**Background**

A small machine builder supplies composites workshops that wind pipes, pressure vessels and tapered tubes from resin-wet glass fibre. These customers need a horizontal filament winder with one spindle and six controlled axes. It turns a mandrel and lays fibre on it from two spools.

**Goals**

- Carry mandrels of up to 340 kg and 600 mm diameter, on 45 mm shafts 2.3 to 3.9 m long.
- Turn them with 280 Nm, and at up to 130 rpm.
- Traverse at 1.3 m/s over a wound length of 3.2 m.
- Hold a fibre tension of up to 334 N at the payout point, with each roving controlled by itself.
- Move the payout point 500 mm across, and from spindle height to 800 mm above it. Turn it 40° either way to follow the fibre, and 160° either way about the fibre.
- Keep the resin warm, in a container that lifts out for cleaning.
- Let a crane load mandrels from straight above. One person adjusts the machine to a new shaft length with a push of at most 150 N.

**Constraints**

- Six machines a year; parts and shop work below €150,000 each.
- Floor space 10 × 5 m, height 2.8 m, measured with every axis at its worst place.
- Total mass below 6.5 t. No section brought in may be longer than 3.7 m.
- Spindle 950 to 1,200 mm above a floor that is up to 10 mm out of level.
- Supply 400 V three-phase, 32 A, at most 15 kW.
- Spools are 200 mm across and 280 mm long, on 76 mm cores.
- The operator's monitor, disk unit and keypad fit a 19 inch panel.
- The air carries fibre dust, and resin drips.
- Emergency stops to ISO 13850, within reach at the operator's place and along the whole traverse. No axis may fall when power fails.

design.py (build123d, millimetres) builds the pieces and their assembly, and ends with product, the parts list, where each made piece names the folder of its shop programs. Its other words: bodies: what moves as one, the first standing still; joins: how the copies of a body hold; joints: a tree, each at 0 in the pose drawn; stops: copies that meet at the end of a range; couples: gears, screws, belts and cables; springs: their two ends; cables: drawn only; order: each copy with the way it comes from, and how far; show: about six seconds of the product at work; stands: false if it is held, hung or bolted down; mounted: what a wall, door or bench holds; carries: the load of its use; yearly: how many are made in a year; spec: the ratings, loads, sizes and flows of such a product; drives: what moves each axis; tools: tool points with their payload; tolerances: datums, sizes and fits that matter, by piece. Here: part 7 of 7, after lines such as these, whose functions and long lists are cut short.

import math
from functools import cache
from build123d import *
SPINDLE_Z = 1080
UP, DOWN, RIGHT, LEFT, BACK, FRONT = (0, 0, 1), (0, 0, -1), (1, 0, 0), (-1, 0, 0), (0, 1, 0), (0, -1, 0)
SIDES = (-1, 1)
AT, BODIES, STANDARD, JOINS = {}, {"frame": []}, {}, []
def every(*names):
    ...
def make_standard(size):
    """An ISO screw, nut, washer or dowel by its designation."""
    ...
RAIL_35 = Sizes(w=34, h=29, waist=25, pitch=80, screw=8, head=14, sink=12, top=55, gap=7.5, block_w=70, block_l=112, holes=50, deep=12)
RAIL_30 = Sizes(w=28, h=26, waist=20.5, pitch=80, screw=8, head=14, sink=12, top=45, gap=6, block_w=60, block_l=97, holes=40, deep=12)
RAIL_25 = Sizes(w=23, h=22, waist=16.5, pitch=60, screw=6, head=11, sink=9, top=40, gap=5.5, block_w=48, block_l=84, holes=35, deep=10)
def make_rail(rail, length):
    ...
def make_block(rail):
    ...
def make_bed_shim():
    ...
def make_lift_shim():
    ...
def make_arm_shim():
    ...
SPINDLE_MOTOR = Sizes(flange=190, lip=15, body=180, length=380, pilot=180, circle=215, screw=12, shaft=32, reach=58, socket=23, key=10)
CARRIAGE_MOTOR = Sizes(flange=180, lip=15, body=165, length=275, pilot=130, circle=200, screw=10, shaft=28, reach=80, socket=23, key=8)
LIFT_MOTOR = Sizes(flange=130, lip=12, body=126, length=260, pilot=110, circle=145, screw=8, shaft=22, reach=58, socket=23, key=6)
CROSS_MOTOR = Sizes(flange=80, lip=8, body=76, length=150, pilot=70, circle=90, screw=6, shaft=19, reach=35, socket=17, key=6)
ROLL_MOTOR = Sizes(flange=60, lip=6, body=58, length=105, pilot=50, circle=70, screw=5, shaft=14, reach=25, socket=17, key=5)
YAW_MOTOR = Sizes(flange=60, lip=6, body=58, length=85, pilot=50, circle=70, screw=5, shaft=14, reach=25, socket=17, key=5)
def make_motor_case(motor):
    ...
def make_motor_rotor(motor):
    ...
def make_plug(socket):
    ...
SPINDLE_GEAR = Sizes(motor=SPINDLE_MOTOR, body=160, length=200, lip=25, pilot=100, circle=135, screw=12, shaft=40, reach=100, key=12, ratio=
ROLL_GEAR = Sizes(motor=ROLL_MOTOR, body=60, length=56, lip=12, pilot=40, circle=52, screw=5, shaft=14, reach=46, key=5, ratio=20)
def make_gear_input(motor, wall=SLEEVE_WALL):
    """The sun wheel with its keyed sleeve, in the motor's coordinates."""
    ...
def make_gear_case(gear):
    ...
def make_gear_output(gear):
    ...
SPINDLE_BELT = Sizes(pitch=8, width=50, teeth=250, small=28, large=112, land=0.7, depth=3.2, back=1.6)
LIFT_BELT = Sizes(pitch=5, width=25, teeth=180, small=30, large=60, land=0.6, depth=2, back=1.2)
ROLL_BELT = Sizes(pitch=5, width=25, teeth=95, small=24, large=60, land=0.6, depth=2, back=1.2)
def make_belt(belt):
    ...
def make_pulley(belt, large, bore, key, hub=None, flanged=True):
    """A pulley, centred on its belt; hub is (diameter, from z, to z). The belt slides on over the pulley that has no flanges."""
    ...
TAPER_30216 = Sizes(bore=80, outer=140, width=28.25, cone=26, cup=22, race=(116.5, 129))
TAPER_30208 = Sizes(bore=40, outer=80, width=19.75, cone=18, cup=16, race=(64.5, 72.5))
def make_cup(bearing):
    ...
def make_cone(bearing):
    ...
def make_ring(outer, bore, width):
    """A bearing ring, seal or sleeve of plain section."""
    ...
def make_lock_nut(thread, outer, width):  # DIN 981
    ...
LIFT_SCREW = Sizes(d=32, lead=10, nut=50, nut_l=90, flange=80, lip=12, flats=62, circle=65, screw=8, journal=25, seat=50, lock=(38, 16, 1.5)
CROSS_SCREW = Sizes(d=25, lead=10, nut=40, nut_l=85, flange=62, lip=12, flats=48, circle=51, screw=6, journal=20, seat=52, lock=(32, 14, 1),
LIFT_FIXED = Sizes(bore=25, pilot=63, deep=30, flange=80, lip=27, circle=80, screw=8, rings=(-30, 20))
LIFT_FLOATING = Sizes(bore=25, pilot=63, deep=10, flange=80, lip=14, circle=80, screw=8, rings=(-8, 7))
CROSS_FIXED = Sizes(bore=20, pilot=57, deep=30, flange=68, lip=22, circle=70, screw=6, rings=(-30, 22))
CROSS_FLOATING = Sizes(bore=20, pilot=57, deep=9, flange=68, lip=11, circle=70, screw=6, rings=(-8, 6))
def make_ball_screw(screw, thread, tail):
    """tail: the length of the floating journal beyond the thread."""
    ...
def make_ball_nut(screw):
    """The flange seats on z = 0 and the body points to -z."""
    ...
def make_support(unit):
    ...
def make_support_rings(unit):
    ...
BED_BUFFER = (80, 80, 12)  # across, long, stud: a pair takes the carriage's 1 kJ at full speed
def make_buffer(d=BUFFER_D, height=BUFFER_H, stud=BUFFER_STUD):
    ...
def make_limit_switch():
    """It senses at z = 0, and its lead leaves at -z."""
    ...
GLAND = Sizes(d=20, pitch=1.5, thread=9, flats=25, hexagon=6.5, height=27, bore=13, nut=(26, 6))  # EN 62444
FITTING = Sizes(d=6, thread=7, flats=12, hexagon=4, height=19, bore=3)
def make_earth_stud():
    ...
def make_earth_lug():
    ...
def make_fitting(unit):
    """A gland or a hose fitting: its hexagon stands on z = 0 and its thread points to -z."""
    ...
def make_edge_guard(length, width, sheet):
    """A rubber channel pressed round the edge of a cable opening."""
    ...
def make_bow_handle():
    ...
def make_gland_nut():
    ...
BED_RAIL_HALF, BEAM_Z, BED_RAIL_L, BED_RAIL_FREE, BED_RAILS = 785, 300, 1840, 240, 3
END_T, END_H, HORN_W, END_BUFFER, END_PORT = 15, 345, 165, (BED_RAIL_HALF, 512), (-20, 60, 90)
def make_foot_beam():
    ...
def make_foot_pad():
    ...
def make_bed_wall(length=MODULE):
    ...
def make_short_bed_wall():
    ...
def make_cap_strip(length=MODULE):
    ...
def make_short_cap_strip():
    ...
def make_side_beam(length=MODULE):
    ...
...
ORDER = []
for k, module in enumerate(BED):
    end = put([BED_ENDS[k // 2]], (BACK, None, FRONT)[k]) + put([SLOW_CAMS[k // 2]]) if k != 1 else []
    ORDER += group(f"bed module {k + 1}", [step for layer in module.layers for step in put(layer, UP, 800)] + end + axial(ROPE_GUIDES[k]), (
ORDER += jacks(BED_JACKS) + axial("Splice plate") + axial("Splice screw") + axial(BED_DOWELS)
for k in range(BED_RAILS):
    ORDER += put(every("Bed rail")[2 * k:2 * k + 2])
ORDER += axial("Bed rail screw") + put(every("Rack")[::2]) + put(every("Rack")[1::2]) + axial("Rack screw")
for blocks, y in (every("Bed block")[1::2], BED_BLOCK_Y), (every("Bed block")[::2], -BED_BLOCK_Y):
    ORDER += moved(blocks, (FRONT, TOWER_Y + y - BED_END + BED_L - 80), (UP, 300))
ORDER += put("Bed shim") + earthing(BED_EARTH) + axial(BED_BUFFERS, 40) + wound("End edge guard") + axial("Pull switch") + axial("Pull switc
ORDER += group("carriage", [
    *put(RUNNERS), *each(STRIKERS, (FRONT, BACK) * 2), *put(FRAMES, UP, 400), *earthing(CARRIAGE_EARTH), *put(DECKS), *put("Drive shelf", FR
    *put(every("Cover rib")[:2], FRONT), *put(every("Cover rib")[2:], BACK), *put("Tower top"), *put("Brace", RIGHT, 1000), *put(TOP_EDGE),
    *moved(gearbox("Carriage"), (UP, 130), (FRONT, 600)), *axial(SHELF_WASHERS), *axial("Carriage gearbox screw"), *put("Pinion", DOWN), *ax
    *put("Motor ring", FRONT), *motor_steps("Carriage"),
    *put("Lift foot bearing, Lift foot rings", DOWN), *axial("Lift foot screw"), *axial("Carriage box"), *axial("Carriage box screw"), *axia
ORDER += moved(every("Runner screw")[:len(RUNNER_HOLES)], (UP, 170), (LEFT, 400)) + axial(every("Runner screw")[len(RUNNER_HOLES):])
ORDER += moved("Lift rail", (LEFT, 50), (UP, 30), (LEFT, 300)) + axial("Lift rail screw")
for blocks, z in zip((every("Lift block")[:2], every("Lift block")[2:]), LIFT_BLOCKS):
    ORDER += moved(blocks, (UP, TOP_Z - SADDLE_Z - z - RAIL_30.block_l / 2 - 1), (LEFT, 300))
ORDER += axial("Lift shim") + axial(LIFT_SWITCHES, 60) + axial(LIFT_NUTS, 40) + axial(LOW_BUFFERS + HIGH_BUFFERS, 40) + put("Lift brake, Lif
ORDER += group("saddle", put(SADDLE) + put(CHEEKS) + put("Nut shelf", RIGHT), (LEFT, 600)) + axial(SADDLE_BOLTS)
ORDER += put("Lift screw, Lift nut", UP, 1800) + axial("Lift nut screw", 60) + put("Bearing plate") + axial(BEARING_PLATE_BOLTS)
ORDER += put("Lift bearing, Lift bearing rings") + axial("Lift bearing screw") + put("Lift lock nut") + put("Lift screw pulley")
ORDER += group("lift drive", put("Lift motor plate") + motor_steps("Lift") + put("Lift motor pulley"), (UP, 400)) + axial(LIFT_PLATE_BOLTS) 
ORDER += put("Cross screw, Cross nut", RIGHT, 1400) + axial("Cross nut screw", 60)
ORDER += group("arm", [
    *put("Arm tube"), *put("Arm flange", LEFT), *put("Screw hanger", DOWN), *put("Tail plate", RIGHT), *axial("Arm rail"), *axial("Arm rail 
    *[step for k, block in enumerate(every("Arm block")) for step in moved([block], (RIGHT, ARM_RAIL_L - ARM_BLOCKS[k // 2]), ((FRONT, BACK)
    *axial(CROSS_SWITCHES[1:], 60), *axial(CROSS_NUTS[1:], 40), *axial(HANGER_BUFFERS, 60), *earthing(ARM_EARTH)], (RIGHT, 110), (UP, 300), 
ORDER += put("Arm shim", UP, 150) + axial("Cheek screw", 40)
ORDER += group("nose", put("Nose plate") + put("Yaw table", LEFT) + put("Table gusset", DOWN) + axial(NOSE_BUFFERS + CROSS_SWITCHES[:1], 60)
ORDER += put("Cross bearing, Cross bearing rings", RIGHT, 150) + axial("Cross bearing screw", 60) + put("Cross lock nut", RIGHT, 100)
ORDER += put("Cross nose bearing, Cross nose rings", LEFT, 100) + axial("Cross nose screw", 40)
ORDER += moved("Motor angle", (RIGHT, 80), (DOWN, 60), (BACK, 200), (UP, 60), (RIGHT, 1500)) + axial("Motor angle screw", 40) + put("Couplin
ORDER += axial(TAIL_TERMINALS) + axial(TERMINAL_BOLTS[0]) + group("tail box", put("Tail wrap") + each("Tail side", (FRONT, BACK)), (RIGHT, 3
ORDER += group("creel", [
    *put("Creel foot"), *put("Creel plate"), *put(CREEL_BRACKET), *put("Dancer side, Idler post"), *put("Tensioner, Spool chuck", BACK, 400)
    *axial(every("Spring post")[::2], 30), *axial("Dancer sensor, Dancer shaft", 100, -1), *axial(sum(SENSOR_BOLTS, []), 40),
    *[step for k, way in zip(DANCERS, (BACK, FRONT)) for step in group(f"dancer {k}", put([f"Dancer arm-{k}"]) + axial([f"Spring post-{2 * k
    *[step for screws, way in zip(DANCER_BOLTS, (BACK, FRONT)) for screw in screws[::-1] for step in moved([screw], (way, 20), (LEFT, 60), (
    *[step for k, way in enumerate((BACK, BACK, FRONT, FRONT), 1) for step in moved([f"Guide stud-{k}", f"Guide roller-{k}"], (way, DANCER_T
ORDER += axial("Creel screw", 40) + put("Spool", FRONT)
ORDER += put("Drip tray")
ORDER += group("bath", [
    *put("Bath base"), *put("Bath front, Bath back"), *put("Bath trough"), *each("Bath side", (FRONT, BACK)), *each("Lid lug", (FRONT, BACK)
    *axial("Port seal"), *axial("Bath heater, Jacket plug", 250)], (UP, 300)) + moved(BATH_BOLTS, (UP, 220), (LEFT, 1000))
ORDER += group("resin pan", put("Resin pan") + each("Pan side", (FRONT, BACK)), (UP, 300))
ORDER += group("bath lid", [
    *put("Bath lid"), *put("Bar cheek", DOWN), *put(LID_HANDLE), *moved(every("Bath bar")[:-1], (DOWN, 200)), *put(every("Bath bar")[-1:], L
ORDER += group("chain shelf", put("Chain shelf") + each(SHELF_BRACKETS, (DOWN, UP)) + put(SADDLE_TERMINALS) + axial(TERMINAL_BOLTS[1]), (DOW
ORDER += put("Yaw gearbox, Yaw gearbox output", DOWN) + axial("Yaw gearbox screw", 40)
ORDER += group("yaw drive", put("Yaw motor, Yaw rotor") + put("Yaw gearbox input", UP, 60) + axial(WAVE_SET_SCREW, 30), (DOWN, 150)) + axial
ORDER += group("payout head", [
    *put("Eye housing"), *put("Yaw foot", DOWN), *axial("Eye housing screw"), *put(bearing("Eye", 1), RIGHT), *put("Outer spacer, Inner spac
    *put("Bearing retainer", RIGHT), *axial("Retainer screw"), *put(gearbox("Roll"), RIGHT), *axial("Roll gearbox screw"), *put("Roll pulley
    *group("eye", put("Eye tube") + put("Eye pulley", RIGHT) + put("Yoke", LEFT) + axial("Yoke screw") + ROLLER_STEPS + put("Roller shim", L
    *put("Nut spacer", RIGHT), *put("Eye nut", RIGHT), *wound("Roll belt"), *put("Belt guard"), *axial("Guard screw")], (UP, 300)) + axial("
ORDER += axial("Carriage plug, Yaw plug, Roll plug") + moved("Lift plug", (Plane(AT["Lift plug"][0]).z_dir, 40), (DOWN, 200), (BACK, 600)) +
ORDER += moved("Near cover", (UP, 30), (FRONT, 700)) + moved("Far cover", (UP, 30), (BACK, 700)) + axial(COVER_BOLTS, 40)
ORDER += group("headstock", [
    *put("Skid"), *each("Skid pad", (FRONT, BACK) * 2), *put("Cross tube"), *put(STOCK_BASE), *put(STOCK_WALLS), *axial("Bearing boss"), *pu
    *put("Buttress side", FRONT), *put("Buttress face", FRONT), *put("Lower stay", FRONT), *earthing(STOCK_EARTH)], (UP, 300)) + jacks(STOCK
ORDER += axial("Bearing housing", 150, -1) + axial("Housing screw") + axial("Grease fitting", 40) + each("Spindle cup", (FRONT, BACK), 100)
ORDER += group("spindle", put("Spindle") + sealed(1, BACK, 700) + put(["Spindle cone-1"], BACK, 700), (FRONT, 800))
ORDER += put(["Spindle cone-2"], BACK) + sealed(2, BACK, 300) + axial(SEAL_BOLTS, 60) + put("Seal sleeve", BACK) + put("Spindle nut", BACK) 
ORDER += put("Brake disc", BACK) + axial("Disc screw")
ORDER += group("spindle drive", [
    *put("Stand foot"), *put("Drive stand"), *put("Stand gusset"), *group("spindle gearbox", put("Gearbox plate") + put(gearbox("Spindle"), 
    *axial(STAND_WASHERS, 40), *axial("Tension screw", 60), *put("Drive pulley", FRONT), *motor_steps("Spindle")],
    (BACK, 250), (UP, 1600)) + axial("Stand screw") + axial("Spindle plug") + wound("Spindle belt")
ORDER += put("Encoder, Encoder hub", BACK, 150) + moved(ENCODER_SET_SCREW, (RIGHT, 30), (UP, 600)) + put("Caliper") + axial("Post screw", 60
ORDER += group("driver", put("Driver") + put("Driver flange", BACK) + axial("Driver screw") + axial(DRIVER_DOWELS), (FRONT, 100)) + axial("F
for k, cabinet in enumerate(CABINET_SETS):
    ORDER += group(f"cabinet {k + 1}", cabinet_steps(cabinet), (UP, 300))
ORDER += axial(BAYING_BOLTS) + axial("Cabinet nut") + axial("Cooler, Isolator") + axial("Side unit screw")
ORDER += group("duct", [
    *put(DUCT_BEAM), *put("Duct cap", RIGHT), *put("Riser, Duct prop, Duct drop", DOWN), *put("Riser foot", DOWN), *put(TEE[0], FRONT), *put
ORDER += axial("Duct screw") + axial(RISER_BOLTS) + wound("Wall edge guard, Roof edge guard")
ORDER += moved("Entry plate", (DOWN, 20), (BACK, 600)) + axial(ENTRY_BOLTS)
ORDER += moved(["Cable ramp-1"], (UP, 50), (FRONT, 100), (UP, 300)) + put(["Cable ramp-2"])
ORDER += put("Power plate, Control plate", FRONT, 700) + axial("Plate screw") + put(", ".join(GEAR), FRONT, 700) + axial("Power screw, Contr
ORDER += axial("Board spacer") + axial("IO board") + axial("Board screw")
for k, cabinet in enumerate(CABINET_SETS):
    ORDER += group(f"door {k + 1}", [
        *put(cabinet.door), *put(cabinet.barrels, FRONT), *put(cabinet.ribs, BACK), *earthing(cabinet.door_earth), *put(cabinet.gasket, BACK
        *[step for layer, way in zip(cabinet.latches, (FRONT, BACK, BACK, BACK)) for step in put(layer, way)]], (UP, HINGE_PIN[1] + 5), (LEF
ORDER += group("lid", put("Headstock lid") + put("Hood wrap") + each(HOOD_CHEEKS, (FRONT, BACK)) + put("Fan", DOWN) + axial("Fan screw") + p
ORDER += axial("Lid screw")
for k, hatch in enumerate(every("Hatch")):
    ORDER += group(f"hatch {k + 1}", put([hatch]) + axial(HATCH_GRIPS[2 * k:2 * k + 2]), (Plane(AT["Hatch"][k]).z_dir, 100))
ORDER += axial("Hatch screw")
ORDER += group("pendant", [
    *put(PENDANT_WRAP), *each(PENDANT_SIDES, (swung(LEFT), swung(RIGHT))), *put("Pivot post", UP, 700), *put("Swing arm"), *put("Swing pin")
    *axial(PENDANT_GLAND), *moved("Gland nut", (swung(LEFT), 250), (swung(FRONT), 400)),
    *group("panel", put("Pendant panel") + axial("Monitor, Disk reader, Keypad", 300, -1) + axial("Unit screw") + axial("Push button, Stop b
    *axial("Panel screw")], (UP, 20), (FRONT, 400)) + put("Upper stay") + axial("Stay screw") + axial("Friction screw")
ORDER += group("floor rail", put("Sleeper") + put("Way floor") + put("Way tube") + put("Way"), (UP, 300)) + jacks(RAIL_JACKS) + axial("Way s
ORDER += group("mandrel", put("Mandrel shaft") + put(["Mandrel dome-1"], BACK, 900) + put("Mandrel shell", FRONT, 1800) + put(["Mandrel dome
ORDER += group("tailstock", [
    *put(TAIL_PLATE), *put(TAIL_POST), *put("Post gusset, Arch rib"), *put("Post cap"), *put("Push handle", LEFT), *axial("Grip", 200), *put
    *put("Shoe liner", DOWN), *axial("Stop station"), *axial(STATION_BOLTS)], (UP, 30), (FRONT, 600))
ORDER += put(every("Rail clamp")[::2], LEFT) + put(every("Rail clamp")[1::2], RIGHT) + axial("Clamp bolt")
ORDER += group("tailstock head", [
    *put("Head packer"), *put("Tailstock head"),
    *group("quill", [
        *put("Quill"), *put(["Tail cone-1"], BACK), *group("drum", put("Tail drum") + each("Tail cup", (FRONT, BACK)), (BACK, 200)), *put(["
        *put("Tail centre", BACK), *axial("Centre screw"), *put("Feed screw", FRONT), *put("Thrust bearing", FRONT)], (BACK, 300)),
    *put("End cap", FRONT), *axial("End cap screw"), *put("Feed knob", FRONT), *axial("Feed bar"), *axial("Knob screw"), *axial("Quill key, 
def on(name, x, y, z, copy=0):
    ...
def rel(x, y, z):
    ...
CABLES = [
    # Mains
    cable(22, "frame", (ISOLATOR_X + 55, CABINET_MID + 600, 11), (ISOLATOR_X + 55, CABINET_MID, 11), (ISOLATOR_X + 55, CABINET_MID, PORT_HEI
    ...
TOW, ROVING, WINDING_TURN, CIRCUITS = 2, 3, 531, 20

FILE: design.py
def roving(k, side):
    """From its spool round dancer, idler and the bath's bars, through comb and eye, and between the rollers to the mandrel."""
    # Each guide is (body, x, y, z, diameter, sense); the sense is 1 where the fibre passes over it on its way to the mandrel
    spool, lane = AT["Spool"][k - 1].position, side * 7.5 * COMB_SLOT[0]
    roller = on("Payout roller", 0, 0, ROLLER[1] / 2, 1)
    guides = [("arm", spool.X, lane, spool.Z, SPOOL[0], 1), (f"dancer {k}", DANCER_X, lane, DANCER_Z + DANCER_ARM, GUIDE_ROLLER.waist, 1),
              ("arm", DANCER_X + IDLER[0], lane, DANCER_Z + IDLER[1], GUIDE_ROLLER.waist, -1),
              *[("arm", BATH_X + u, lane, BATH_FLOOR + v, BATH_BAR, 1 if v > BATH_END_H else -1) for u, v in BATH_BARS[:0:-1]],
              ("arm", BATH_X + BATH_BARS[0][0], lane, BATH_FLOOR + BATH_BARS[0][1], BATH_BAR + SQUEEZE_GAP - TOW, 1),  # pressed flat in the gap
              ("roll", roller.X, side, roller.Z, ROLLER_WAIST, -1), ("carriage", 0, side, SPINDLE_Z, MANDREL[0] + 2 * ROVING, 1)]
    through = []
    for a, b in zip(guides, guides[1:]):
        radii = [sense * (d + TOW) / 2 for *_, d, sense in (a, b)]
        dx, dz = b[1] - a[1], b[3] - a[3]
        slope = math.atan2(dz, dx) - math.asin((radii[1] - radii[0]) / math.hypot(dx, dz))
        ends = [Vector(rel(x + r * math.sin(slope), y, z - r * math.cos(slope))) for (_, x, y, z, *_), r in zip((a, b), radii)]
        through += [[guide[0], list(end), list((ends[1] - ends[0]).normalized())] for guide, end in zip((a, b), ends)]
    return {"d": TOW, "finish": "white plastic", "through": through}


def winding():
    """The helical layer on the mandrel: a geodesic that runs out and back over both domes."""
    radius, length = (MANDREL[0] + ROVING) / 2 + 1, MANDREL[1]
    slant, turn, through = math.atan2(radius * math.radians(WINDING_TURN), length), 0, []
    for run in range(2 * CIRCUITS):
        way, start = (FRONT, MANDREL_Y) if run % 2 == 0 else (BACK, MANDREL_Y - length)
        for k in range(18):
            along_shell, on_dome = min(k / 14, 1), math.radians(45 * max(k - 14, 0))
            out = Vector(RIGHT).rotate(Axis.Y, turn + WINDING_TURN * along_shell)
            ahead = Vector(way) * math.cos(slant) + Vector(BACK).cross(out) * math.sin(slant)
            point = Vector(0, start, SPINDLE_Z) + Vector(way) * length * along_shell + (out * math.cos(on_dome) + ahead * math.sin(on_dome)) * radius
            through.append(["spindle", list(point), list(ahead * math.cos(on_dome) - out * math.sin(on_dome))])
        turn += WINDING_TURN + 180
    return {"d": ROVING, "finish": "#606060 plastic", "through": through}


def feeding(spools):
    """What the fibre turns while the spools turn so far."""
    guides, eye = (round(spools * SPOOL[0] / d) for d in (GUIDE_ROLLER.waist, ROLLER_WAIST))
    return {"spool 1": spools, "spool 2": spools, "dancer roller 1": -guides, "dancer roller 2": guides, "idler 1": guides, "idler 2": -guides, "upper roller": -eye}


swing = lambda turn: {f"dancer {k}": turn for k in DANCERS}
CABLES += [roving(k, side) for k, side in zip(DANCERS, SIDES)] + [winding()]
SHOW = [
    {"move": {"lift": 60, "cross": -60, "yaw": 20, "roll": 45, "spindle": -90, **feeding(60), **swing(10)}, "seconds": 0.8},
    {"move": {"carriage": -850, "spindle": -480, **feeding(360)}, "seconds": 1.5, "steady": True},
    {"move": {"carriage": -930, "cross": -170, "lift": 0, "yaw": -30, "roll": -60, "spindle": -660, **feeding(420), **swing(-20)}, "seconds": 0.9},
    {"move": {"carriage": 330, "cross": -60, "lift": 60, "spindle": -1200, **feeding(840), **swing(10)}, "seconds": 2, "steady": True},
    {"move": {"carriage": 420, "cross": -170, "lift": 0, "yaw": 30, "roll": 90, "spindle": -1380, **feeding(900), **swing(-20)}, "seconds": 0.9},
    {"move": {"carriage": 0, "cross": 150, "lift": 480, "yaw": 0, "roll": 0, "spindle": -1440, **feeding(1020), **swing(0)}, "seconds": 1.2},
]


if __name__ == "__main__":
    assembly = Compound(children=[
        *[at * make_foot_beam() for at in AT["Foot beam"]],  # Foot beam
        *[at * make_foot_pad() for at in AT["Foot pad"]],  # Foot pad
        *[at * make_bed_bulkhead() for at in AT["Bed bulkhead"]],  # Bed bulkhead
        *[at * make_bed_rib() for at in AT["Bed rib"]],  # Bed rib
        *[at * make_cable_tray() for at in AT["Cable tray"]],  # Cable tray
        *[at * make_side_beam() for at in AT["Side beam"]],  # Side beam
        *[at * make_rack_beam() for at in AT["Rack beam"]],  # Rack beam
        *[at * make_rail_pad() for at in AT["Rail pad"]],  # Rail pad
        *[at * make_rack_pad() for at in AT["Rack pad"]],  # Rack pad
        *[at * make_bed_wall() for at in AT["Bed wall"]],  # Bed wall
        *[at * make_cap_strip() for at in AT["Cap strip"]],  # Cap strip
        *[at * make_short_side_beam() for at in AT["Short side beam"]],  # Short side beam
        AT["Short rack beam"][0] * make_short_rack_beam(),  # Short rack beam-1
        *[at * make_short_rail_pad() for at in AT["Short rail pad"]],  # Short rail pad
        AT["Short rack pad"][0] * make_short_rack_pad(),  # Short rack pad-1
        *[at * make_short_bed_wall() for at in AT["Short bed wall"]],  # Short bed wall
        *[at * make_short_cap_strip() for at in AT["Short cap strip"]],  # Short cap strip
        *[at * make_bed_end() for at in AT["Bed end"]],  # Bed end
        *[at * make_standard(STANDARD["Jack nut"]) for at in AT["Jack nut"]],  # Jack nut
        *[at * make_standard(STANDARD["Jack screw"]) for at in AT["Jack screw"]],  # Jack screw
        *[at * make_splice_plate() for at in AT["Splice plate"]],  # Splice plate
        *[at * make_standard(STANDARD["Splice screw"]) for at in AT["Splice screw"]],  # Splice screw
        *[at * make_standard(STANDARD["Splice dowel"]) for at in AT["Splice dowel"]],  # Splice dowel
        *[at * make_rail(RAIL_35, BED_RAIL_L) for at in AT["Bed rail"]],  # Bed rail
        *[at * make_standard(STANDARD["Bed rail screw"]) for at in AT["Bed rail screw"]],  # Bed rail screw
        *[at * make_rack() for at in AT["Rack"]],  # Rack
        *[at * make_standard(STANDARD["Rack screw"]) for at in AT["Rack screw"]],  # Rack screw
        *[at * make_buffer(*BED_BUFFER) for at in AT["Bed buffer"]],  # Bed buffer
        *[at * make_earth_stud() for at in AT["Earth stud"]],  # Earth stud
        *[at * make_earth_lug() for at in AT["Earth lug"]],  # Earth lug
        *[at * make_standard(STANDARD["Earth nut"]) for at in AT["Earth nut"]],  # Earth nut
        AT["End edge guard"][0] * make_edge_guard(3 * END_PORT[2], END_PORT[2], END_T),  # End edge guard-1
        *[at * make_pull_eye() for at in AT["Pull eye"]],  # Pull eye
        *[at * make_pull_switch() for at in AT["Pull switch"]],  # Pull switch
        *[at * make_standard(STANDARD["Pull switch screw"]) for at in AT["Pull switch screw"]],  # Pull switch screw
        *[at * make_block(RAIL_35) for at in AT["Bed block"]],  # Bed block
        *[at * make_bed_shim() for at in AT["Bed shim"]],  # Bed shim
        *[at * make_runner() for at in AT["Runner"]],  # Runner
        *[at * make_striker() for at in AT["Striker"]],  # Striker
        *[at * make_carriage_frame() for at in AT["Carriage frame"]],  # Carriage frame
        AT["Tower deck"][0] * make_tower_deck(),  # Tower deck-1
        AT["Rear deck"][0] * make_rear_deck(),  # Rear deck-1
        AT["Drive shelf"][0] * make_drive_shelf(),  # Drive shelf-1
        *[at * make_shelf_gusset() for at in AT["Shelf gusset"]],  # Shelf gusset
        *[at * make_column() for at in AT["Column"]],  # Column
        *[at * make_column_pad() for at in AT["Column pad"]],  # Column pad
        AT["Tower top"][0] * make_tower_top(),  # Tower top-1
        *[at * make_top_bar() for at in AT["Top bar"]],  # Top bar
        *[at * make_brace() for at in AT["Brace"]],  # Brace
        *[at * make_cover_rib() for at in AT["Cover rib"]],  # Cover rib
        *[at * make_standard(STANDARD["Runner screw"]) for at in AT["Runner screw"]],  # Runner screw
        *[at * make_limit_switch() for at in AT["Rail switch"]],  # Rail switch
        *[at * make_standard(STANDARD["Switch nut"]) for at in AT["Switch nut"]],  # Switch nut
        *[at * make_limit_switch() for at in AT["Limit switch"]],  # Limit switch
        AT["Near cover"][0] * make_near_cover(),  # Near cover-1
        AT["Far cover"][0] * make_far_cover(),  # Far cover-1
        *[at * make_standard(STANDARD["Cover screw"]) for at in AT["Cover screw"]],  # Cover screw
        AT["Carriage box"][0] * make_terminal_box(CARRIAGE_BOX, CARRIAGE_BOX_HOLES, 6),  # Carriage box-1
        *[at * make_standard(STANDARD["Carriage box screw"]) for at in AT["Carriage box screw"]],  # Carriage box screw
        AT["Carriage gearbox"][0] * make_angle_gear_case(),  # Carriage gearbox-1
        *[at * make_standard(STANDARD["Washer"]) for at in AT["Washer"]],  # Washer
        *[at * make_standard(STANDARD["Carriage gearbox screw"]) for at in AT["Carriage gearbox screw"]],  # Carriage gearbox screw
        AT["Motor ring"][0] * make_motor_ring(),  # Motor ring-1
        AT["Carriage gearbox input"][0] * make_angle_gear_input(),  # Carriage gearbox input-1
        AT["Carriage rotor"][0] * make_motor_rotor(CARRIAGE_MOTOR),  # Carriage rotor-1
        AT["Carriage motor"][0] * make_motor_case(CARRIAGE_MOTOR),  # Carriage motor-1
        *[at * make_standard(STANDARD["Carriage motor screw"]) for at in AT["Carriage motor screw"]],  # Carriage motor screw
        AT["Carriage plug"][0] * make_plug(CARRIAGE_MOTOR.socket),  # Carriage plug-1
        AT["Pinion"][0] * make_pinion(),  # Pinion-1
        AT["Carriage gearbox output"][0] * make_angle_gear_output(),  # Carriage gearbox output-1
        AT["Pinion washer"][0] * make_ring(*PINION_WASHER),  # Pinion washer-1
        AT["Pinion screw"][0] * make_standard(STANDARD["Pinion screw"]),  # Pinion screw-1
        *[at * make_rail(RAIL_30, LIFT_RAIL_L) for at in AT["Lift rail"]],  # Lift rail
        *[at * make_standard(STANDARD["Lift rail screw"]) for at in AT["Lift rail screw"]],  # Lift rail screw
        AT["Lift screw"][0] * make_lift_screw(),  # Lift screw-1
        AT["Bearing plate"][0] * make_bearing_plate(),  # Bearing plate-1
        *[at * make_standard(STANDARD["Lift plate screw"]) for at in AT["Lift plate screw"]],  # Lift plate screw
        AT["Lift bearing"][0] * make_support(LIFT_FIXED),  # Lift bearing-1
        AT["Lift foot bearing"][0] * make_support(LIFT_FLOATING),  # Lift foot bearing-1
        *[at * make_standard(STANDARD["Lift bearing screw"]) for at in AT["Lift bearing screw"]],  # Lift bearing screw
        *[at * make_standard(STANDARD["Lift foot screw"]) for at in AT["Lift foot screw"]],  # Lift foot screw
        AT["Lift bearing rings"][0] * make_support_rings(LIFT_FIXED),  # Lift bearing rings-1
        AT["Lift foot rings"][0] * make_support_rings(LIFT_FLOATING),  # Lift foot rings-1
        AT["Lift lock nut"][0] * make_lock_nut(LIFT_SCREW.journal, *LIFT_SCREW.lock[:2]),  # Lift lock nut-1
        AT["Lift brake"][0] * make_lift_brake(),  # Lift brake-1
        AT["Lift brake disc"][0] * make_lift_brake_disc(),  # Lift brake disc-1
        *[at * make_standard(STANDARD["Lift brake screw"]) for at in AT["Lift brake screw"]],  # Lift brake screw
        AT["Lift screw pulley"][0] * make_pulley(LIFT_BELT, True, LIFT_SCREW.end, LIFT_SCREW.key, LIFT_HUBS[0]),  # Lift screw pulley-1
        AT["Lift motor plate"][0] * make_lift_motor_plate(),  # Lift motor plate-1
        AT["Lift rotor"][0] * make_motor_rotor(LIFT_MOTOR),  # Lift rotor-1
        AT["Lift motor"][0] * make_motor_case(LIFT_MOTOR),  # Lift motor-1
        *[at * make_standard(STANDARD["Lift motor screw"]) for at in AT["Lift motor screw"]],  # Lift motor screw
        AT["Lift plug"][0] * make_plug(LIFT_MOTOR.socket),  # Lift plug-1
        AT["Lift belt"][0] * make_belt(LIFT_BELT),  # Lift belt-1
        AT["Lift motor pulley"][0] * make_pulley(LIFT_BELT, False, LIFT_MOTOR.shaft, LIFT_MOTOR.key, LIFT_HUBS[1]),  # Lift motor pulley-1
        *[at * make_buffer() for at in AT["Buffer"]],  # Buffer
        *[at * make_block(RAIL_30) for at in AT["Lift block"]],  # Lift block
        *[at * make_lift_shim() for at in AT["Lift shim"]],  # Lift shim
        AT["Saddle plate"][0] * make_saddle_plate(),  # Saddle plate-1
        *[at * make_saddle_cheek() for at in AT["Saddle cheek"]],  # Saddle cheek
        *[at * make_nut_shelf() for at in AT["Nut shelf"]],  # Nut shelf
        *[at * make_standard(STANDARD["Saddle screw"]) for at in AT["Saddle screw"]],  # Saddle screw
        AT["Lift nut"][0] * make_ball_nut(LIFT_SCREW),  # Lift nut-1
        *[at * make_standard(STANDARD["Lift nut screw"]) for at in AT["Lift nut screw"]],  # Lift nut screw
        *[at * make_block(RAIL_25) for at in AT["Arm block"]],  # Arm block
        *[at * make_arm_shim() for at in AT["Arm shim"]],  # Arm shim
        *[at * make_standard(STANDARD["Cheek screw"]) for at in AT["Cheek screw"]],  # Cheek screw
        AT["Cross nut"][0] * make_ball_nut(CROSS_SCREW),  # Cross nut-1
        *[at * make_standard(STANDARD["Cross nut screw"]) for at in AT["Cross nut screw"]],  # Cross nut screw
        AT["Chain shelf"][0] * make_chain_shelf(),  # Chain shelf-1
        *[at * make_chain_bracket() for at in AT["Chain bracket"]],  # Chain bracket
        AT["Arm tube"][0] * make_arm_tube(),  # Arm tube-1
        AT["Arm flange"][0] * make_arm_flange(),  # Arm flange-1
        AT["Screw hanger"][0] * make_screw_hanger(),  # Screw hanger-1
        AT["Tail plate"][0] * make_tail_plate(),  # Tail plate-1
        *[at * make_rail(RAIL_25, ARM_RAIL_L) for at in AT["Arm rail"]],  # Arm rail
        *[at * make_standard(STANDARD["Arm rail screw"]) for at in AT["Arm rail screw"]],  # Arm rail screw
        AT["Nose plate"][0] * make_nose_plate(),  # Nose plate-1
        *[at * make_standard(STANDARD["Nose screw"]) for at in AT["Nose screw"]],  # Nose screw
        AT["Cross screw"][0] * make_ball_screw(CROSS_SCREW, CROSS_THREAD, CROSS_TAIL),  # Cross screw-1
        AT["Cross bearing"][0] * make_support(CROSS_FIXED),  # Cross bearing-1
        AT["Cross nose bearing"][0] * make_support(CROSS_FLOATING),  # Cross nose bearing-1
        *[at * make_standard(STANDARD["Cross bearing screw"]) for at in AT["Cross bearing screw"]],  # Cross bearing screw
        *[at * make_standard(STANDARD["Cross nose screw"]) for at in AT["Cross nose screw"]],  # Cross nose screw
        AT["Cross bearing rings"][0] * make_support_rings(CROSS_FIXED),  # Cross bearing rings-1
        AT["Cross nose rings"][0] * make_support_rings(CROSS_FLOATING),  # Cross nose rings-1
        AT["Cross lock nut"][0] * make_lock_nut(CROSS_SCREW.journal, *CROSS_SCREW.lock[:2]),  # Cross lock nut-1
        AT["Motor angle"][0] * make_motor_angle(),  # Motor angle-1
        *[at * make_standard(STANDARD["Motor angle screw"]) for at in AT["Motor angle screw"]],  # Motor angle screw
        AT["Cross rotor"][0] * make_motor_rotor(CROSS_MOTOR),  # Cross rotor-1
        AT["Cross motor"][0] * make_motor_case(CROSS_MOTOR),  # Cross motor-1
        *[at * make_standard(STANDARD["Cross motor screw"]) for at in AT["Cross motor screw"]],  # Cross motor screw
        AT["Cross plug"][0] * make_plug(CROSS_MOTOR.socket),  # Cross plug-1
        AT["Coupling"][0] * make_coupling(),  # Coupling-1
        *[at * make_terminal_box(ARM_BOX, ARM_BOX_HOLES, 5) for at in AT["Arm box"]],  # Arm box
        *[at * make_standard(STANDARD["Arm box screw"]) for at in AT["Arm box screw"]],  # Arm box screw
        *[at * make_tail_side() for at in AT["Tail side"]],  # Tail side
        AT["Tail wrap"][0] * make_tail_wrap(),  # Tail wrap-1
        *[at * make_standard(STANDARD["Tail screw"]) for at in AT["Tail screw"]],  # Tail screw
        AT["Creel foot"][0] * make_creel_foot(),  # Creel foot-1
        AT["Creel plate"][0] * make_creel_plate(),  # Creel plate-1
        *[at * make_standard(STANDARD["Creel screw"]) for at in AT["Creel screw"]],  # Creel screw
        *[at * make_tensioner() for at in AT["Tensioner"]],  # Tensioner
        *[at * make_standard(STANDARD["Tensioner screw"]) for at in AT["Tensioner screw"]],  # Tensioner screw
        *[at * make_spool_chuck() for at in AT["Spool chuck"]],  # Spool chuck
        *[at * make_spool() for at in AT["Spool"]],  # Spool
        *[at * make_dancer_side() for at in AT["Dancer side"]],  # Dancer side
        *[at * make_idler_post() for at in AT["Idler post"]],  # Idler post
        *[at * make_dancer_sensor() for at in AT["Dancer sensor"]],  # Dancer sensor
        *[at * make_dancer_shaft() for at in AT["Dancer shaft"]],  # Dancer shaft
        *[at * make_dancer_arm() for at in AT["Dancer arm"]],  # Dancer arm
        *[at * make_spring_post() for at in AT["Spring post"]],  # Spring post
        *[at * make_dancer_spring() for at in AT["Dancer spring"]],  # Dancer spring
        *[at * make_guide_stud() for at in AT["Guide stud"]],  # Guide stud
        *[at * make_guide_roller() for at in AT["Guide roller"]],  # Guide roller
        AT["Drip tray"][0] * make_drip_tray(),  # Drip tray-1
        AT["Bath base"][0] * make_bath_base(),  # Bath base-1
        *[at * make_bath_side() for at in AT["Bath side"]],  # Bath side
        AT["Bath front"][0] * make_bath_front(),  # Bath front-1
        AT["Bath back"][0] * make_bath_back(),  # Bath back-1
        AT["Bath trough"][0] * make_bath_trough(),  # Bath trough-1
        AT["Resin pan"][0] * make_resin_pan(),  # Resin pan-1
        *[at * make_pan_side() for at in AT["Pan side"]],  # Pan side
        AT["Bath lid"][0] * make_bath_lid(),  # Bath lid-1
        *[at * make_lid_lug() for at in AT["Lid lug"]],  # Lid lug
        *[at * make_standard(STANDARD["Bath screw"]) for at in AT["Bath screw"]],  # Bath screw
        *[at * make_bow_handle() for at in AT["Bow handle"]],  # Bow handle
        *[at * make_bar_cheek() for at in AT["Bar cheek"]],  # Bar cheek
        *[at * make_bath_bar() for at in AT["Bath bar"]],  # Bath bar
        *[at * make_standard(STANDARD["Bath bar screw"]) for at in AT["Bath bar screw"]],  # Bath bar screw
        AT["Comb"][0] * make_comb(),  # Comb-1
        *[at * make_standard(STANDARD["Comb screw"]) for at in AT["Comb screw"]],  # Comb screw
        *[at * make_ring(*PORT_SEAL) for at in AT["Port seal"]],  # Port seal
        AT["Bath heater"][0] * make_bath_heater(),  # Bath heater-1
        *[at * make_jacket_plug() for at in AT["Jacket plug"]],  # Jacket plug
        AT["Yaw table"][0] * make_yaw_table(),  # Yaw table-1
        *[at * make_table_gusset() for at in AT["Table gusset"]],  # Table gusset
        AT["Yaw gearbox"][0] * make_yaw_gear_case(),  # Yaw gearbox-1
        *[at * make_standard(STANDARD["Yaw gearbox screw"]) for at in AT["Yaw gearbox screw"]],  # Yaw gearbox screw
        AT["Yaw gearbox output"][0] * make_yaw_gear_output(),  # Yaw gearbox output-1
        AT["Yaw gearbox input"][0] * make_wave_generator(),  # Yaw gearbox input-1
        AT["Yaw rotor"][0] * make_motor_rotor(YAW_MOTOR),  # Yaw rotor-1
        AT["Yaw motor"][0] * make_motor_case(YAW_MOTOR),  # Yaw motor-1
        *[at * make_standard(STANDARD["Yaw motor screw"]) for at in AT["Yaw motor screw"]],  # Yaw motor screw
        AT["Yaw plug"][0] * make_plug(YAW_MOTOR.socket),  # Yaw plug-1
        AT["Yaw foot"][0] * make_yaw_foot(),  # Yaw foot-1
        *[at * make_standard(STANDARD["Yaw foot screw"]) for at in AT["Yaw foot screw"]],  # Yaw foot screw
        *[at * make_standard(STANDARD["Eye housing screw"]) for at in AT["Eye housing screw"]],  # Eye housing screw
        AT["Eye housing"][0] * make_eye_housing(),  # Eye housing-1
        AT["Tie post"][0] * make_tie_post(),  # Tie post-1
        *[at * make_ring(EYE_BEARING[0], EYE_RACE + RACE_PLAY, EYE_BEARING[2]) for at in AT["Eye bearing outer"]],  # Eye bearing outer
        *[at * make_ring(EYE_RACE, *EYE_BEARING[1:]) for at in AT["Eye bearing inner"]],  # Eye bearing inner
        AT["Eye tube"][0] * make_eye_tube(),  # Eye tube-1
        AT["Outer spacer"][0] * make_outer_spacer(),  # Outer spacer-1
        AT["Inner spacer"][0] * make_inner_spacer(),  # Inner spacer-1
        AT["Bearing retainer"][0] * make_bearing_retainer(),  # Bearing retainer-1
        *[at * make_standard(STANDARD["Retainer screw"]) for at in AT["Retainer screw"]],  # Retainer screw
        AT["Nut spacer"][0] * make_nut_spacer(),  # Nut spacer-1
        AT["Eye nut"][0] * make_lock_nut(EYE_BEARING[1], *EYE_NUT[:2]),  # Eye nut-1
        AT["Eye pulley"][0] * make_eye_pulley(),  # Eye pulley-1
        AT["Yoke"][0] * make_yoke(),  # Yoke-1
        *[at * make_standard(STANDARD["Yoke screw"]) for at in AT["Yoke screw"]],  # Yoke screw
        *[at * make_ring(ROLLER_BEARING[0], ROLLER_RACE + RACE_PLAY, ROLLER_BEARING[2]) for at in AT["Roller bearing outer"]],  # Roller bearing outer
        *[at * make_payout_roller() for at in AT["Payout roller"]],  # Payout roller
        *[at * make_ring(ROLLER_RACE, *ROLLER_BEARING[1:]) for at in AT["Roller bearing inner"]],  # Roller bearing inner
        *[at * make_ring(*ROLLER_SLEEVE) for at in AT["Roller sleeve"]],  # Roller sleeve
        *[at * make_ring(*ROLLER_SHIM) for at in AT["Roller shim"]],  # Roller shim
        *[at * make_roller_pin() for at in AT["Roller pin"]],  # Roller pin
        AT["Roll gearbox"][0] * make_gear_case(ROLL_GEAR),  # Roll gearbox-1
        *[at * make_standard(STANDARD["Roll gearbox screw"]) for at in AT["Roll gearbox screw"]],  # Roll gearbox screw
        AT["Roll gearbox input"][0] * make_gear_input(ROLL_GEAR.motor),  # Roll gearbox input-1
        AT["Roll rotor"][0] * make_motor_rotor(ROLL_MOTOR),  # Roll rotor-1
        AT["Roll motor"][0] * make_motor_case(ROLL_MOTOR),  # Roll motor-1
        *[at * make_standard(STANDARD["Roll motor screw"]) for at in AT["Roll motor screw"]],  # Roll motor screw
        AT["Roll plug"][0] * make_plug(ROLL_MOTOR.socket),  # Roll plug-1
        AT["Roll belt"][0] * make_belt(ROLL_BELT),  # Roll belt-1
        AT["Roll pulley"][0] * make_pulley(ROLL_BELT, False, ROLL_GEAR.shaft, ROLL_GEAR.key),  # Roll pulley-1
        AT["Roll gearbox output"][0] * make_gear_output(ROLL_GEAR),  # Roll gearbox output-1

        AT["Belt guard"][0] * make_belt_guard(),  # Belt guard-1
        *[at * make_standard(STANDARD["Guard screw"]) for at in AT["Guard screw"]],  # Guard screw
        *[at * make_skid() for at in AT["Skid"]],  # Skid
        *[at * make_cross_tube() for at in AT["Cross tube"]],  # Cross tube
        AT["Headstock base"][0] * make_headstock_base(),  # Headstock base-1
        AT["Headstock front"][0] * make_headstock_front(),  # Headstock front-1
        AT["Headstock bulkhead"][0] * make_headstock_bulkhead(),  # Headstock bulkhead-1
        AT["Headstock back"][0] * make_headstock_back(),  # Headstock back-1
        *[at * make_headstock_side() for at in AT["Headstock side"]],  # Headstock side
        *[at * make_buttress_side() for at in AT["Buttress side"]],  # Buttress side
        AT["Buttress face"][0] * make_buttress_face(),  # Buttress face-1
        AT["Brake post"][0] * make_brake_post(),  # Brake post-1
        *[at * make_bearing_boss() for at in AT["Bearing boss"]],  # Bearing boss
        *[at * make_skid_pad() for at in AT["Skid pad"]],  # Skid pad
        *[at * make_hatch() for at in AT["Hatch"]],  # Hatch
        *[at * make_standard(STANDARD["Hatch screw"]) for at in AT["Hatch screw"]],  # Hatch screw
        AT["Headstock lid"][0] * make_headstock_lid(),  # Headstock lid-1
        *[at * make_standard(STANDARD["Lid screw"]) for at in AT["Lid screw"]],  # Lid screw
        AT["Hood wrap"][0] * make_hood_wrap(),  # Hood wrap-1
        AT["Hood front"][0] * make_hood_front(),  # Hood front-1
        AT["Hood back"][0] * make_hood_back(),  # Hood back-1
        AT["Fan"][0] * make_fan(),  # Fan-1
        *[at * make_standard(STANDARD["Fan screw"]) for at in AT["Fan screw"]],  # Fan screw
        AT["Beacon"][0] * make_turned_unit(BEACON),  # Beacon-1
        AT["Lubricator"][0] * make_turned_unit(OILER),  # Lubricator-1
        *[at * make_bearing_housing() for at in AT["Bearing housing"]],  # Bearing housing
        *[at * make_fitting(FITTING) for at in AT["Grease fitting"]],  # Grease fitting
        *[at * make_standard(STANDARD["Housing screw"]) for at in AT["Housing screw"]],  # Housing screw
        *[at * make_cup(TAPER_30216) for at in AT["Spindle cup"]],  # Spindle cup
        *[at * make_shaft_seal() for at in AT["Shaft seal"]],  # Shaft seal
        *[at * make_seal_cover() for at in AT["Seal cover"]],  # Seal cover
        AT["Spindle"][0] * make_spindle(),  # Spindle-1
        *[at * make_cone(TAPER_30216) for at in AT["Spindle cone"]],  # Spindle cone
        AT["Seal sleeve"][0] * make_seal_sleeve(),  # Seal sleeve-1
        AT["Spindle nut"][0] * make_lock_nut(TAPER_30216.bore, *SPINDLE_NUT[:2]),  # Spindle nut-1
        AT["Spindle key"][0] * make_spindle_key(),  # Spindle key-1
        AT["Spindle pulley"][0] * make_spindle_pulley(),  # Spindle pulley-1
        AT["Brake disc"][0] * make_brake_disc(),  # Brake disc-1
        *[at * make_standard(STANDARD["Disc screw"]) for at in AT["Disc screw"]],  # Disc screw
        AT["Caliper"][0] * make_caliper(),  # Caliper-1
        AT["Encoder"][0] * make_encoder(),  # Encoder-1
        AT["Encoder hub"][0] * make_encoder_hub(),  # Encoder hub-1
        *[at * make_standard(STANDARD["Hub screw"]) for at in AT["Hub screw"]],  # Hub screw
        *[at * make_standard(STANDARD["Post screw"]) for at in AT["Post screw"]],  # Post screw
        AT["Driver flange"][0] * make_driver_flange(),  # Driver flange-1
        AT["Driver"][0] * make_driver(),  # Driver-1
        *[at * make_standard(STANDARD["Driver screw"]) for at in AT["Driver screw"]],  # Driver screw
        *[at * make_standard(STANDARD["Flange screw"]) for at in AT["Flange screw"]],  # Flange screw
        AT["Stand foot"][0] * make_stand_foot(),  # Stand foot-1
        AT["Drive stand"][0] * make_drive_stand(),  # Drive stand-1
        *[at * make_stand_gusset() for at in AT["Stand gusset"]],  # Stand gusset
        *[at * make_standard(STANDARD["Stand screw"]) for at in AT["Stand screw"]],  # Stand screw
        AT["Spindle gearbox"][0] * make_gear_case(SPINDLE_GEAR),  # Spindle gearbox-1
        *[at * make_standard(STANDARD["Spindle gearbox screw"]) for at in AT["Spindle gearbox screw"]],  # Spindle gearbox screw
        AT["Gearbox plate"][0] * make_gearbox_plate(),  # Gearbox plate-1
        *[at * make_standard(STANDARD["Tension screw"]) for at in AT["Tension screw"]],  # Tension screw
        AT["Spindle gearbox input"][0] * make_gear_input(SPINDLE_GEAR.motor),  # Spindle gearbox input-1
        AT["Spindle rotor"][0] * make_motor_rotor(SPINDLE_MOTOR),  # Spindle rotor-1
        AT["Spindle motor"][0] * make_motor_case(SPINDLE_MOTOR),  # Spindle motor-1
        *[at * make_standard(STANDARD["Spindle motor screw"]) for at in AT["Spindle motor screw"]],  # Spindle motor screw
        AT["Spindle plug"][0] * make_plug(SPINDLE_MOTOR.socket),  # Spindle plug-1
        AT["Spindle belt"][0] * make_belt(SPINDLE_BELT),  # Spindle belt-1
        AT["Drive pulley"][0] * make_pulley(SPINDLE_BELT, False, SPINDLE_GEAR.shaft, SPINDLE_GEAR.key),  # Drive pulley-1
        AT["Spindle gearbox output"][0] * make_gear_output(SPINDLE_GEAR),  # Spindle gearbox output-1
        *[at * make_sleeper() for at in AT["Sleeper"]],  # Sleeper
        *[at * make_way_tube() for at in AT["Way tube"]],  # Way tube
        *[at * make_way() for at in AT["Way"]],  # Way
        AT["Way floor"][0] * make_way_floor(),  # Way floor-1
        *[at * make_standard(STANDARD["Way stop"]) for at in AT["Way stop"]],  # Way stop
        AT["Tailstock base"][0] * make_tailstock_base(),  # Tailstock base-1
        AT["Tailstock post"][0] * make_tailstock_post(),  # Tailstock post-1
        *[at * make_post_gusset() for at in AT["Post gusset"]],  # Post gusset
        AT["Arch rib"][0] * make_arch_rib(),  # Arch rib-1
        AT["Post cap"][0] * make_post_cap(),  # Post cap-1
        AT["Push handle"][0] * make_push_handle(),  # Push handle-1
        AT["Grip"][0] * make_grip(),  # Grip-1
        *[at * make_shoe() for at in AT["Shoe"]],  # Shoe
        *[at * make_standard(STANDARD["Shoe screw"]) for at in AT["Shoe screw"]],  # Shoe screw
        *[at * make_shoe_liner() for at in AT["Shoe liner"]],  # Shoe liner
        AT["Stop station"][0] * make_stop_station(),  # Stop station-1
        *[at * make_rail_clamp() for at in AT["Rail clamp"]],  # Rail clamp
        *[at * make_standard(STANDARD["Clamp bolt"]) for at in AT["Clamp bolt"]],  # Clamp bolt
        AT["Tailstock head"][0] * make_tailstock_head(),  # Tailstock head-1
        AT["Head packer"][0] * make_head_packer(),  # Head packer-1
        *[at * make_standard(STANDARD["Head screw"]) for at in AT["Head screw"]],  # Head screw
        AT["End cap"][0] * make_end_cap(),  # End cap-1
        *[at * make_standard(STANDARD["End cap screw"]) for at in AT["End cap screw"]],  # End cap screw
        AT["Key nut"][0] * make_standard(STANDARD["Key nut"]),  # Key nut-1
        AT["Quill key"][0] * make_standard(STANDARD["Quill key"]),  # Quill key-1
        AT["Lock lever"][0] * make_lock_lever(),  # Lock lever-1
        AT["Thrust bearing"][0] * make_ring(*THRUST),  # Thrust bearing-1
        AT["Feed screw"][0] * make_feed_screw(),  # Feed screw-1
        AT["Feed knob"][0] * make_feed_knob(),  # Feed knob-1
        AT["Feed bar"][0] * make_feed_bar(),  # Feed bar-1
        AT["Knob screw"][0] * make_standard(STANDARD["Knob screw"]),  # Knob screw-1
        AT["Quill"][0] * make_quill(),  # Quill-1
        *[at * make_cone(TAPER_30208) for at in AT["Tail cone"]],  # Tail cone
        AT["Drum nut"][0] * make_lock_nut(TAPER_30208.bore, *DRUM_NUT[:2]),  # Drum nut-1
        *[at * make_cup(TAPER_30208) for at in AT["Tail cup"]],  # Tail cup
        AT["Tail drum"][0] * make_tail_drum(),  # Tail drum-1
        AT["Tail centre"][0] * make_tail_centre(),  # Tail centre-1
        *[at * make_standard(STANDARD["Centre screw"]) for at in AT["Centre screw"]],  # Centre screw
        AT["Mandrel shaft"][0] * make_mandrel_shaft(),  # Mandrel shaft-1
        *[at * make_mandrel_dome() for at in AT["Mandrel dome"]],  # Mandrel dome
        AT["Mandrel shell"][0] * make_mandrel_shell(),  # Mandrel shell-1
        *[at * make_standard(STANDARD["Drive screw"]) for at in AT["Drive screw"]],  # Drive screw
        AT["Pendant wrap"][0] * make_pendant_wrap(),  # Pendant wrap-1
        AT["Pendant side"][0] * make_pendant_side(),  # Pendant side-1
        AT["Pendant inlet side"][0] * make_pendant_inlet_side(),  # Pendant inlet side-1
        AT["Pendant bezel"][0] * make_pendant_bezel(),  # Pendant bezel-1
        AT["Pivot post"][0] * make_pivot_post(),  # Pivot post-1
        AT["Swing arm"][0] * make_swing_arm(),  # Swing arm-1
        AT["Swing pin"][0] * make_swing_pin(),  # Swing pin-1
        *[at * make_fitting(GLAND) for at in AT["Cable gland"]],  # Cable gland
        *[at * make_gland_nut() for at in AT["Gland nut"]],  # Gland nut
        AT["Pendant panel"][0] * make_pendant_panel(),  # Pendant panel-1
        *[at * make_standard(STANDARD["Panel screw"]) for at in AT["Panel screw"]],  # Panel screw
        AT["Monitor"][0] * make_monitor(),  # Monitor-1
        AT["Disk reader"][0] * make_disk_reader(),  # Disk reader-1
        AT["Keypad"][0] * make_keypad(),  # Keypad-1
        *[at * make_standard(STANDARD["Unit screw"]) for at in AT["Unit screw"]],  # Unit screw
        *[at * make_button(*BUTTON_CAPS[0]) for at in AT["Push button"]],  # Push button
        AT["Stop button"][0] * make_button(*BUTTON_CAPS[1]),  # Stop button-1
        *[at * make_ring(*BUTTON_NUT) for at in AT["Button nut"]],  # Button nut
        AT["Lower stay"][0] * make_lower_stay(),  # Lower stay-1
        AT["Friction screw"][0] * make_standard("ISO4026 M{}x{}".format(*FRICTION_SCREW)),  # Friction screw-1
        AT["Upper stay"][0] * make_upper_stay(),  # Upper stay-1
        *[at * make_standard(STANDARD["Stay screw"]) for at in AT["Stay screw"]],  # Stay screw
        *[at * make_plinth() for at in AT["Plinth"]],  # Plinth
        *[at * make_cabinet_deck() for at in AT["Cabinet deck"]],  # Cabinet deck
        *[at * make_cabinet_side() for at in AT["Cabinet side"]],  # Cabinet side
        *[at * make_cabinet_back() for at in AT["Cabinet back"]],  # Cabinet back
        *[at * make_door_frame() for at in AT["Door frame"]],  # Door frame
        *[at * make_plate_rail() for at in AT["Plate rail"]],  # Plate rail
        *[at * make_door() for at in AT["Door"]],  # Door
        *[at * make_door_gasket() for at in AT["Door gasket"]],  # Door gasket
        *[at * make_door_latch() for at in AT["Door latch"]],  # Door latch
        *[at * make_latch_cam() for at in AT["Latch cam"]],  # Latch cam
        *[at * make_standard(STANDARD["Cabinet bolt"]) for at in AT["Cabinet bolt"]],  # Cabinet bolt
        *[at * make_hinge_pin() for at in AT["Hinge pin"]],  # Hinge pin
        *[at * make_hinge_barrel() for at in AT["Hinge barrel"]],  # Hinge barrel
        *[at * make_plinth_lug() for at in AT["Plinth lug"]],  # Plinth lug
        AT["Power plate"][0] * make_power_plate(),  # Power plate-1
        *[at * make_cabinet_roof() for at in AT["Cabinet roof"]],  # Cabinet roof
        AT["Control plate"][0] * make_control_plate(),  # Control plate-1
        AT["Entry plate"][0] * make_entry_plate(),  # Entry plate-1
        *[at * make_standard(STANDARD["Riser screw"]) for at in AT["Riser screw"]],  # Riser screw
        *[at * make_cable_ramp() for at in AT["Cable ramp"]],  # Cable ramp
        *[at * make_standard(STANDARD["Plate screw"]) for at in AT["Plate screw"]],  # Plate screw
        *[at * make_gear("Large drive") for at in AT["Large drive"]],  # Large drive
        *[at * make_gear("Small drive") for at in AT["Small drive"]],  # Small drive
        *[at * make_gear("Braking resistor") for at in AT["Braking resistor"]],  # Braking resistor
        *[at * make_gear("Breaker") for at in AT["Breaker"]],  # Breaker
        AT["Heater breaker"][0] * make_gear("Heater breaker"),  # Heater breaker-1
        AT["Line filter"][0] * make_gear("Line filter"),  # Line filter-1
        *[at * make_gear("Contactor") for at in AT["Contactor"]],  # Contactor
        AT["Earth bar"][0] * make_gear("Earth bar"),  # Earth bar-1
        AT["Motion controller"][0] * make_gear("Motion controller"),  # Motion controller-1
        AT["Power supply"][0] * make_gear("Power supply"),  # Power supply-1
        AT["Safety relay"][0] * make_gear("Safety relay"),  # Safety relay-1
        AT["Tension controller"][0] * make_gear("Tension controller"),  # Tension controller-1
        *[at * make_standard(STANDARD["Power screw"]) for at in AT["Power screw"]],  # Power screw
        *[at * make_standard(STANDARD["Control screw"]) for at in AT["Control screw"]],  # Control screw
        AT["IO board"][0] * make_io_board(),  # IO board-1
        *[at * make_board_spacer() for at in AT["Board spacer"]],  # Board spacer
        *[at * make_standard(STANDARD["Board screw"]) for at in AT["Board screw"]],  # Board screw
        AT["Cooler"][0] * make_cooler(),  # Cooler-1
        AT["Isolator"][0] * make_isolator(),  # Isolator-1
        *[at * make_standard(STANDARD["Side unit screw"]) for at in AT["Side unit screw"]],  # Side unit screw
        *[at * make_standard(STANDARD["Cabinet nut"]) for at in AT["Cabinet nut"]],  # Cabinet nut
        AT["Wall edge guard"][0] * make_edge_guard(SIDE_PORT, SIDE_PORT, 2 * CABINET_T),  # Wall edge guard-1
        AT["Roof edge guard"][0] * make_edge_guard(*DECK_PORT, CABINET_T + RISER_FOOT[2]),  # Roof edge guard-1
        AT["Duct beam"][0] * make_duct_beam(),  # Duct beam-1
        AT["Duct drop"][0] * make_duct_drop(),  # Duct drop-1
        AT["Duct stub"][0] * make_duct_stub(),  # Duct stub-1
        AT["Duct flange"][0] * make_duct_flange(),  # Duct flange-1
        AT["Duct cap"][0] * make_duct_cap(),  # Duct cap-1
        AT["Riser"][0] * make_riser(),  # Riser-1
        AT["Riser foot"][0] * make_riser_foot(),  # Riser foot-1
        AT["Duct prop"][0] * make_duct_prop(),  # Duct prop-1
        *[at * make_tee_cheek() for at in AT["Tee cheek"]],  # Tee cheek
        *[at * make_standard(STANDARD["Duct screw"]) for at in AT["Duct screw"]],  # Duct screw
    ])

product = {
    "name": "Six-axis CNC filament winder",
    "yearly": 6,
    "pieces": PIECES,
    "bodies": BODIES,
    "joins": JOINS,
    "tolerances": {"together": [["Driver flange", "Driver"]]},  # screwed tight on their spigot, then both dowel holes are reamed through the pair, which stays together
    "joints": JOINTS,
    "couples": COUPLES,
    "stops": STOPS,
    "springs": SPRINGS,
    "drives": DRIVES,
    "tools": [{"on": "Payout roller-1", "at": list((YOKE_PLACE * Pos(0, 0, ROLLER_AT)).position), "payload_kg": FIBRE_PULL / 9.81}],  # the load is the fibre's pull, not a weight
    # Supplies
    #   400 V 3N~ 32 A with earth: mains cable, lockable isolator, line filter with fuses, then two contactors in series, each with its own coil lead from the safety relay
    #   behind them a C16 breaker for each large drive and one for the three small drives, all wired in 2.5 mm2
    #   24 V 20 A, of which about 14 are drawn: power supply behind the line filter and its own breaker; controller, safety relay, tension controller, cooler, pendant; the IO board (fused 5 A) through the safety relay
    #   230 V 2 A: one phase and neutral behind the contactors and a B6 breaker with 30 mA trip, in a cable of its own with earth, to the bath heater with its thermostat and thermal fuse
    # Earth: the mains' earth core goes to the earth bar; 6 mm2 leads run from there to studs on cabinets, doors, headstock and bed; carriage and arm have theirs from their terminal boxes
    # Motors: each has one hybrid cable for power, earth and its absolute encoder; the drives hang on the controller's bus, one after the other
    #   spindle 5 kW, 11 A: large drive 1 (13 A, 39 A peak) with a braking resistor of its own, 4 x 4 mm2, over the duct
    #   carriage 3 kW, 7 A, and lift 1.5 kW, 4 A: large drives 2 and 3, 4 x 2.5 mm2, under the ramp and along the tray to the carriage box; the other resistor hangs on their DC link
    #   cross 0.75 kW, 2 A, yaw 0.2 kW and roll 0.4 kW, 1 A: small drives 1 to 3 (3 A, 9 A peak), 4 x 0.75 mm2, through the carriage box and the saddle box to the arm and the head
    # Brakes, released by the IO board's MOSFET outputs: spindle caliper 1.3 A over the duct; carriage motor 0.8 A and lift screw 1 A in the carriage's control cable
    # Sensors: six limit switches, two each on carriage, lift and cross, in the same cable to the IO board's opto inputs; the carriage's slow-down switch and the spindle's ring encoder go to the controller
    # Tension: two particle brakes of 1 A with their fans, and the two dancers' sensors, share a cable from the tension controller through the three boxes
    # Fan 0.25 A and beacon 0.2 A: IO board outputs, over the duct; monitor, keypad, disk reader and buttons: the pendant's cable to the controller
    # Stop: the pendant's button has a lead of its own, the two rope switches and the tailstock's button share another; all are in series on both channels of the safety relay; the drives ramp down,
    #   then it drops both contactors, the drives' safe torque off and the IO board's supply, and the brakes close
    "cables": CABLES,
    "order": ORDER,
    "show": SHOW,
    "stands": False,
    "mounted": every("Foot beam", "Skid", "Sleeper", "Plinth lug", "Cable ramp"),
    "carries": [{"on": ["Driver-1", "Tail centre-1"], "newtons": 3340}],  # a mandrel of 340 kg
    "spec": {
        "grams": 5100000,
        "volts": 400,
        "watts": 15000,
        "hot": {"Bath heater-1": 60},
        "loads": [{"on": "Payout roller-1", "newtons": FIBRE_PULL, "way": LEFT}, {"joint": "spindle", "newton_metres": 280}],
    },
}
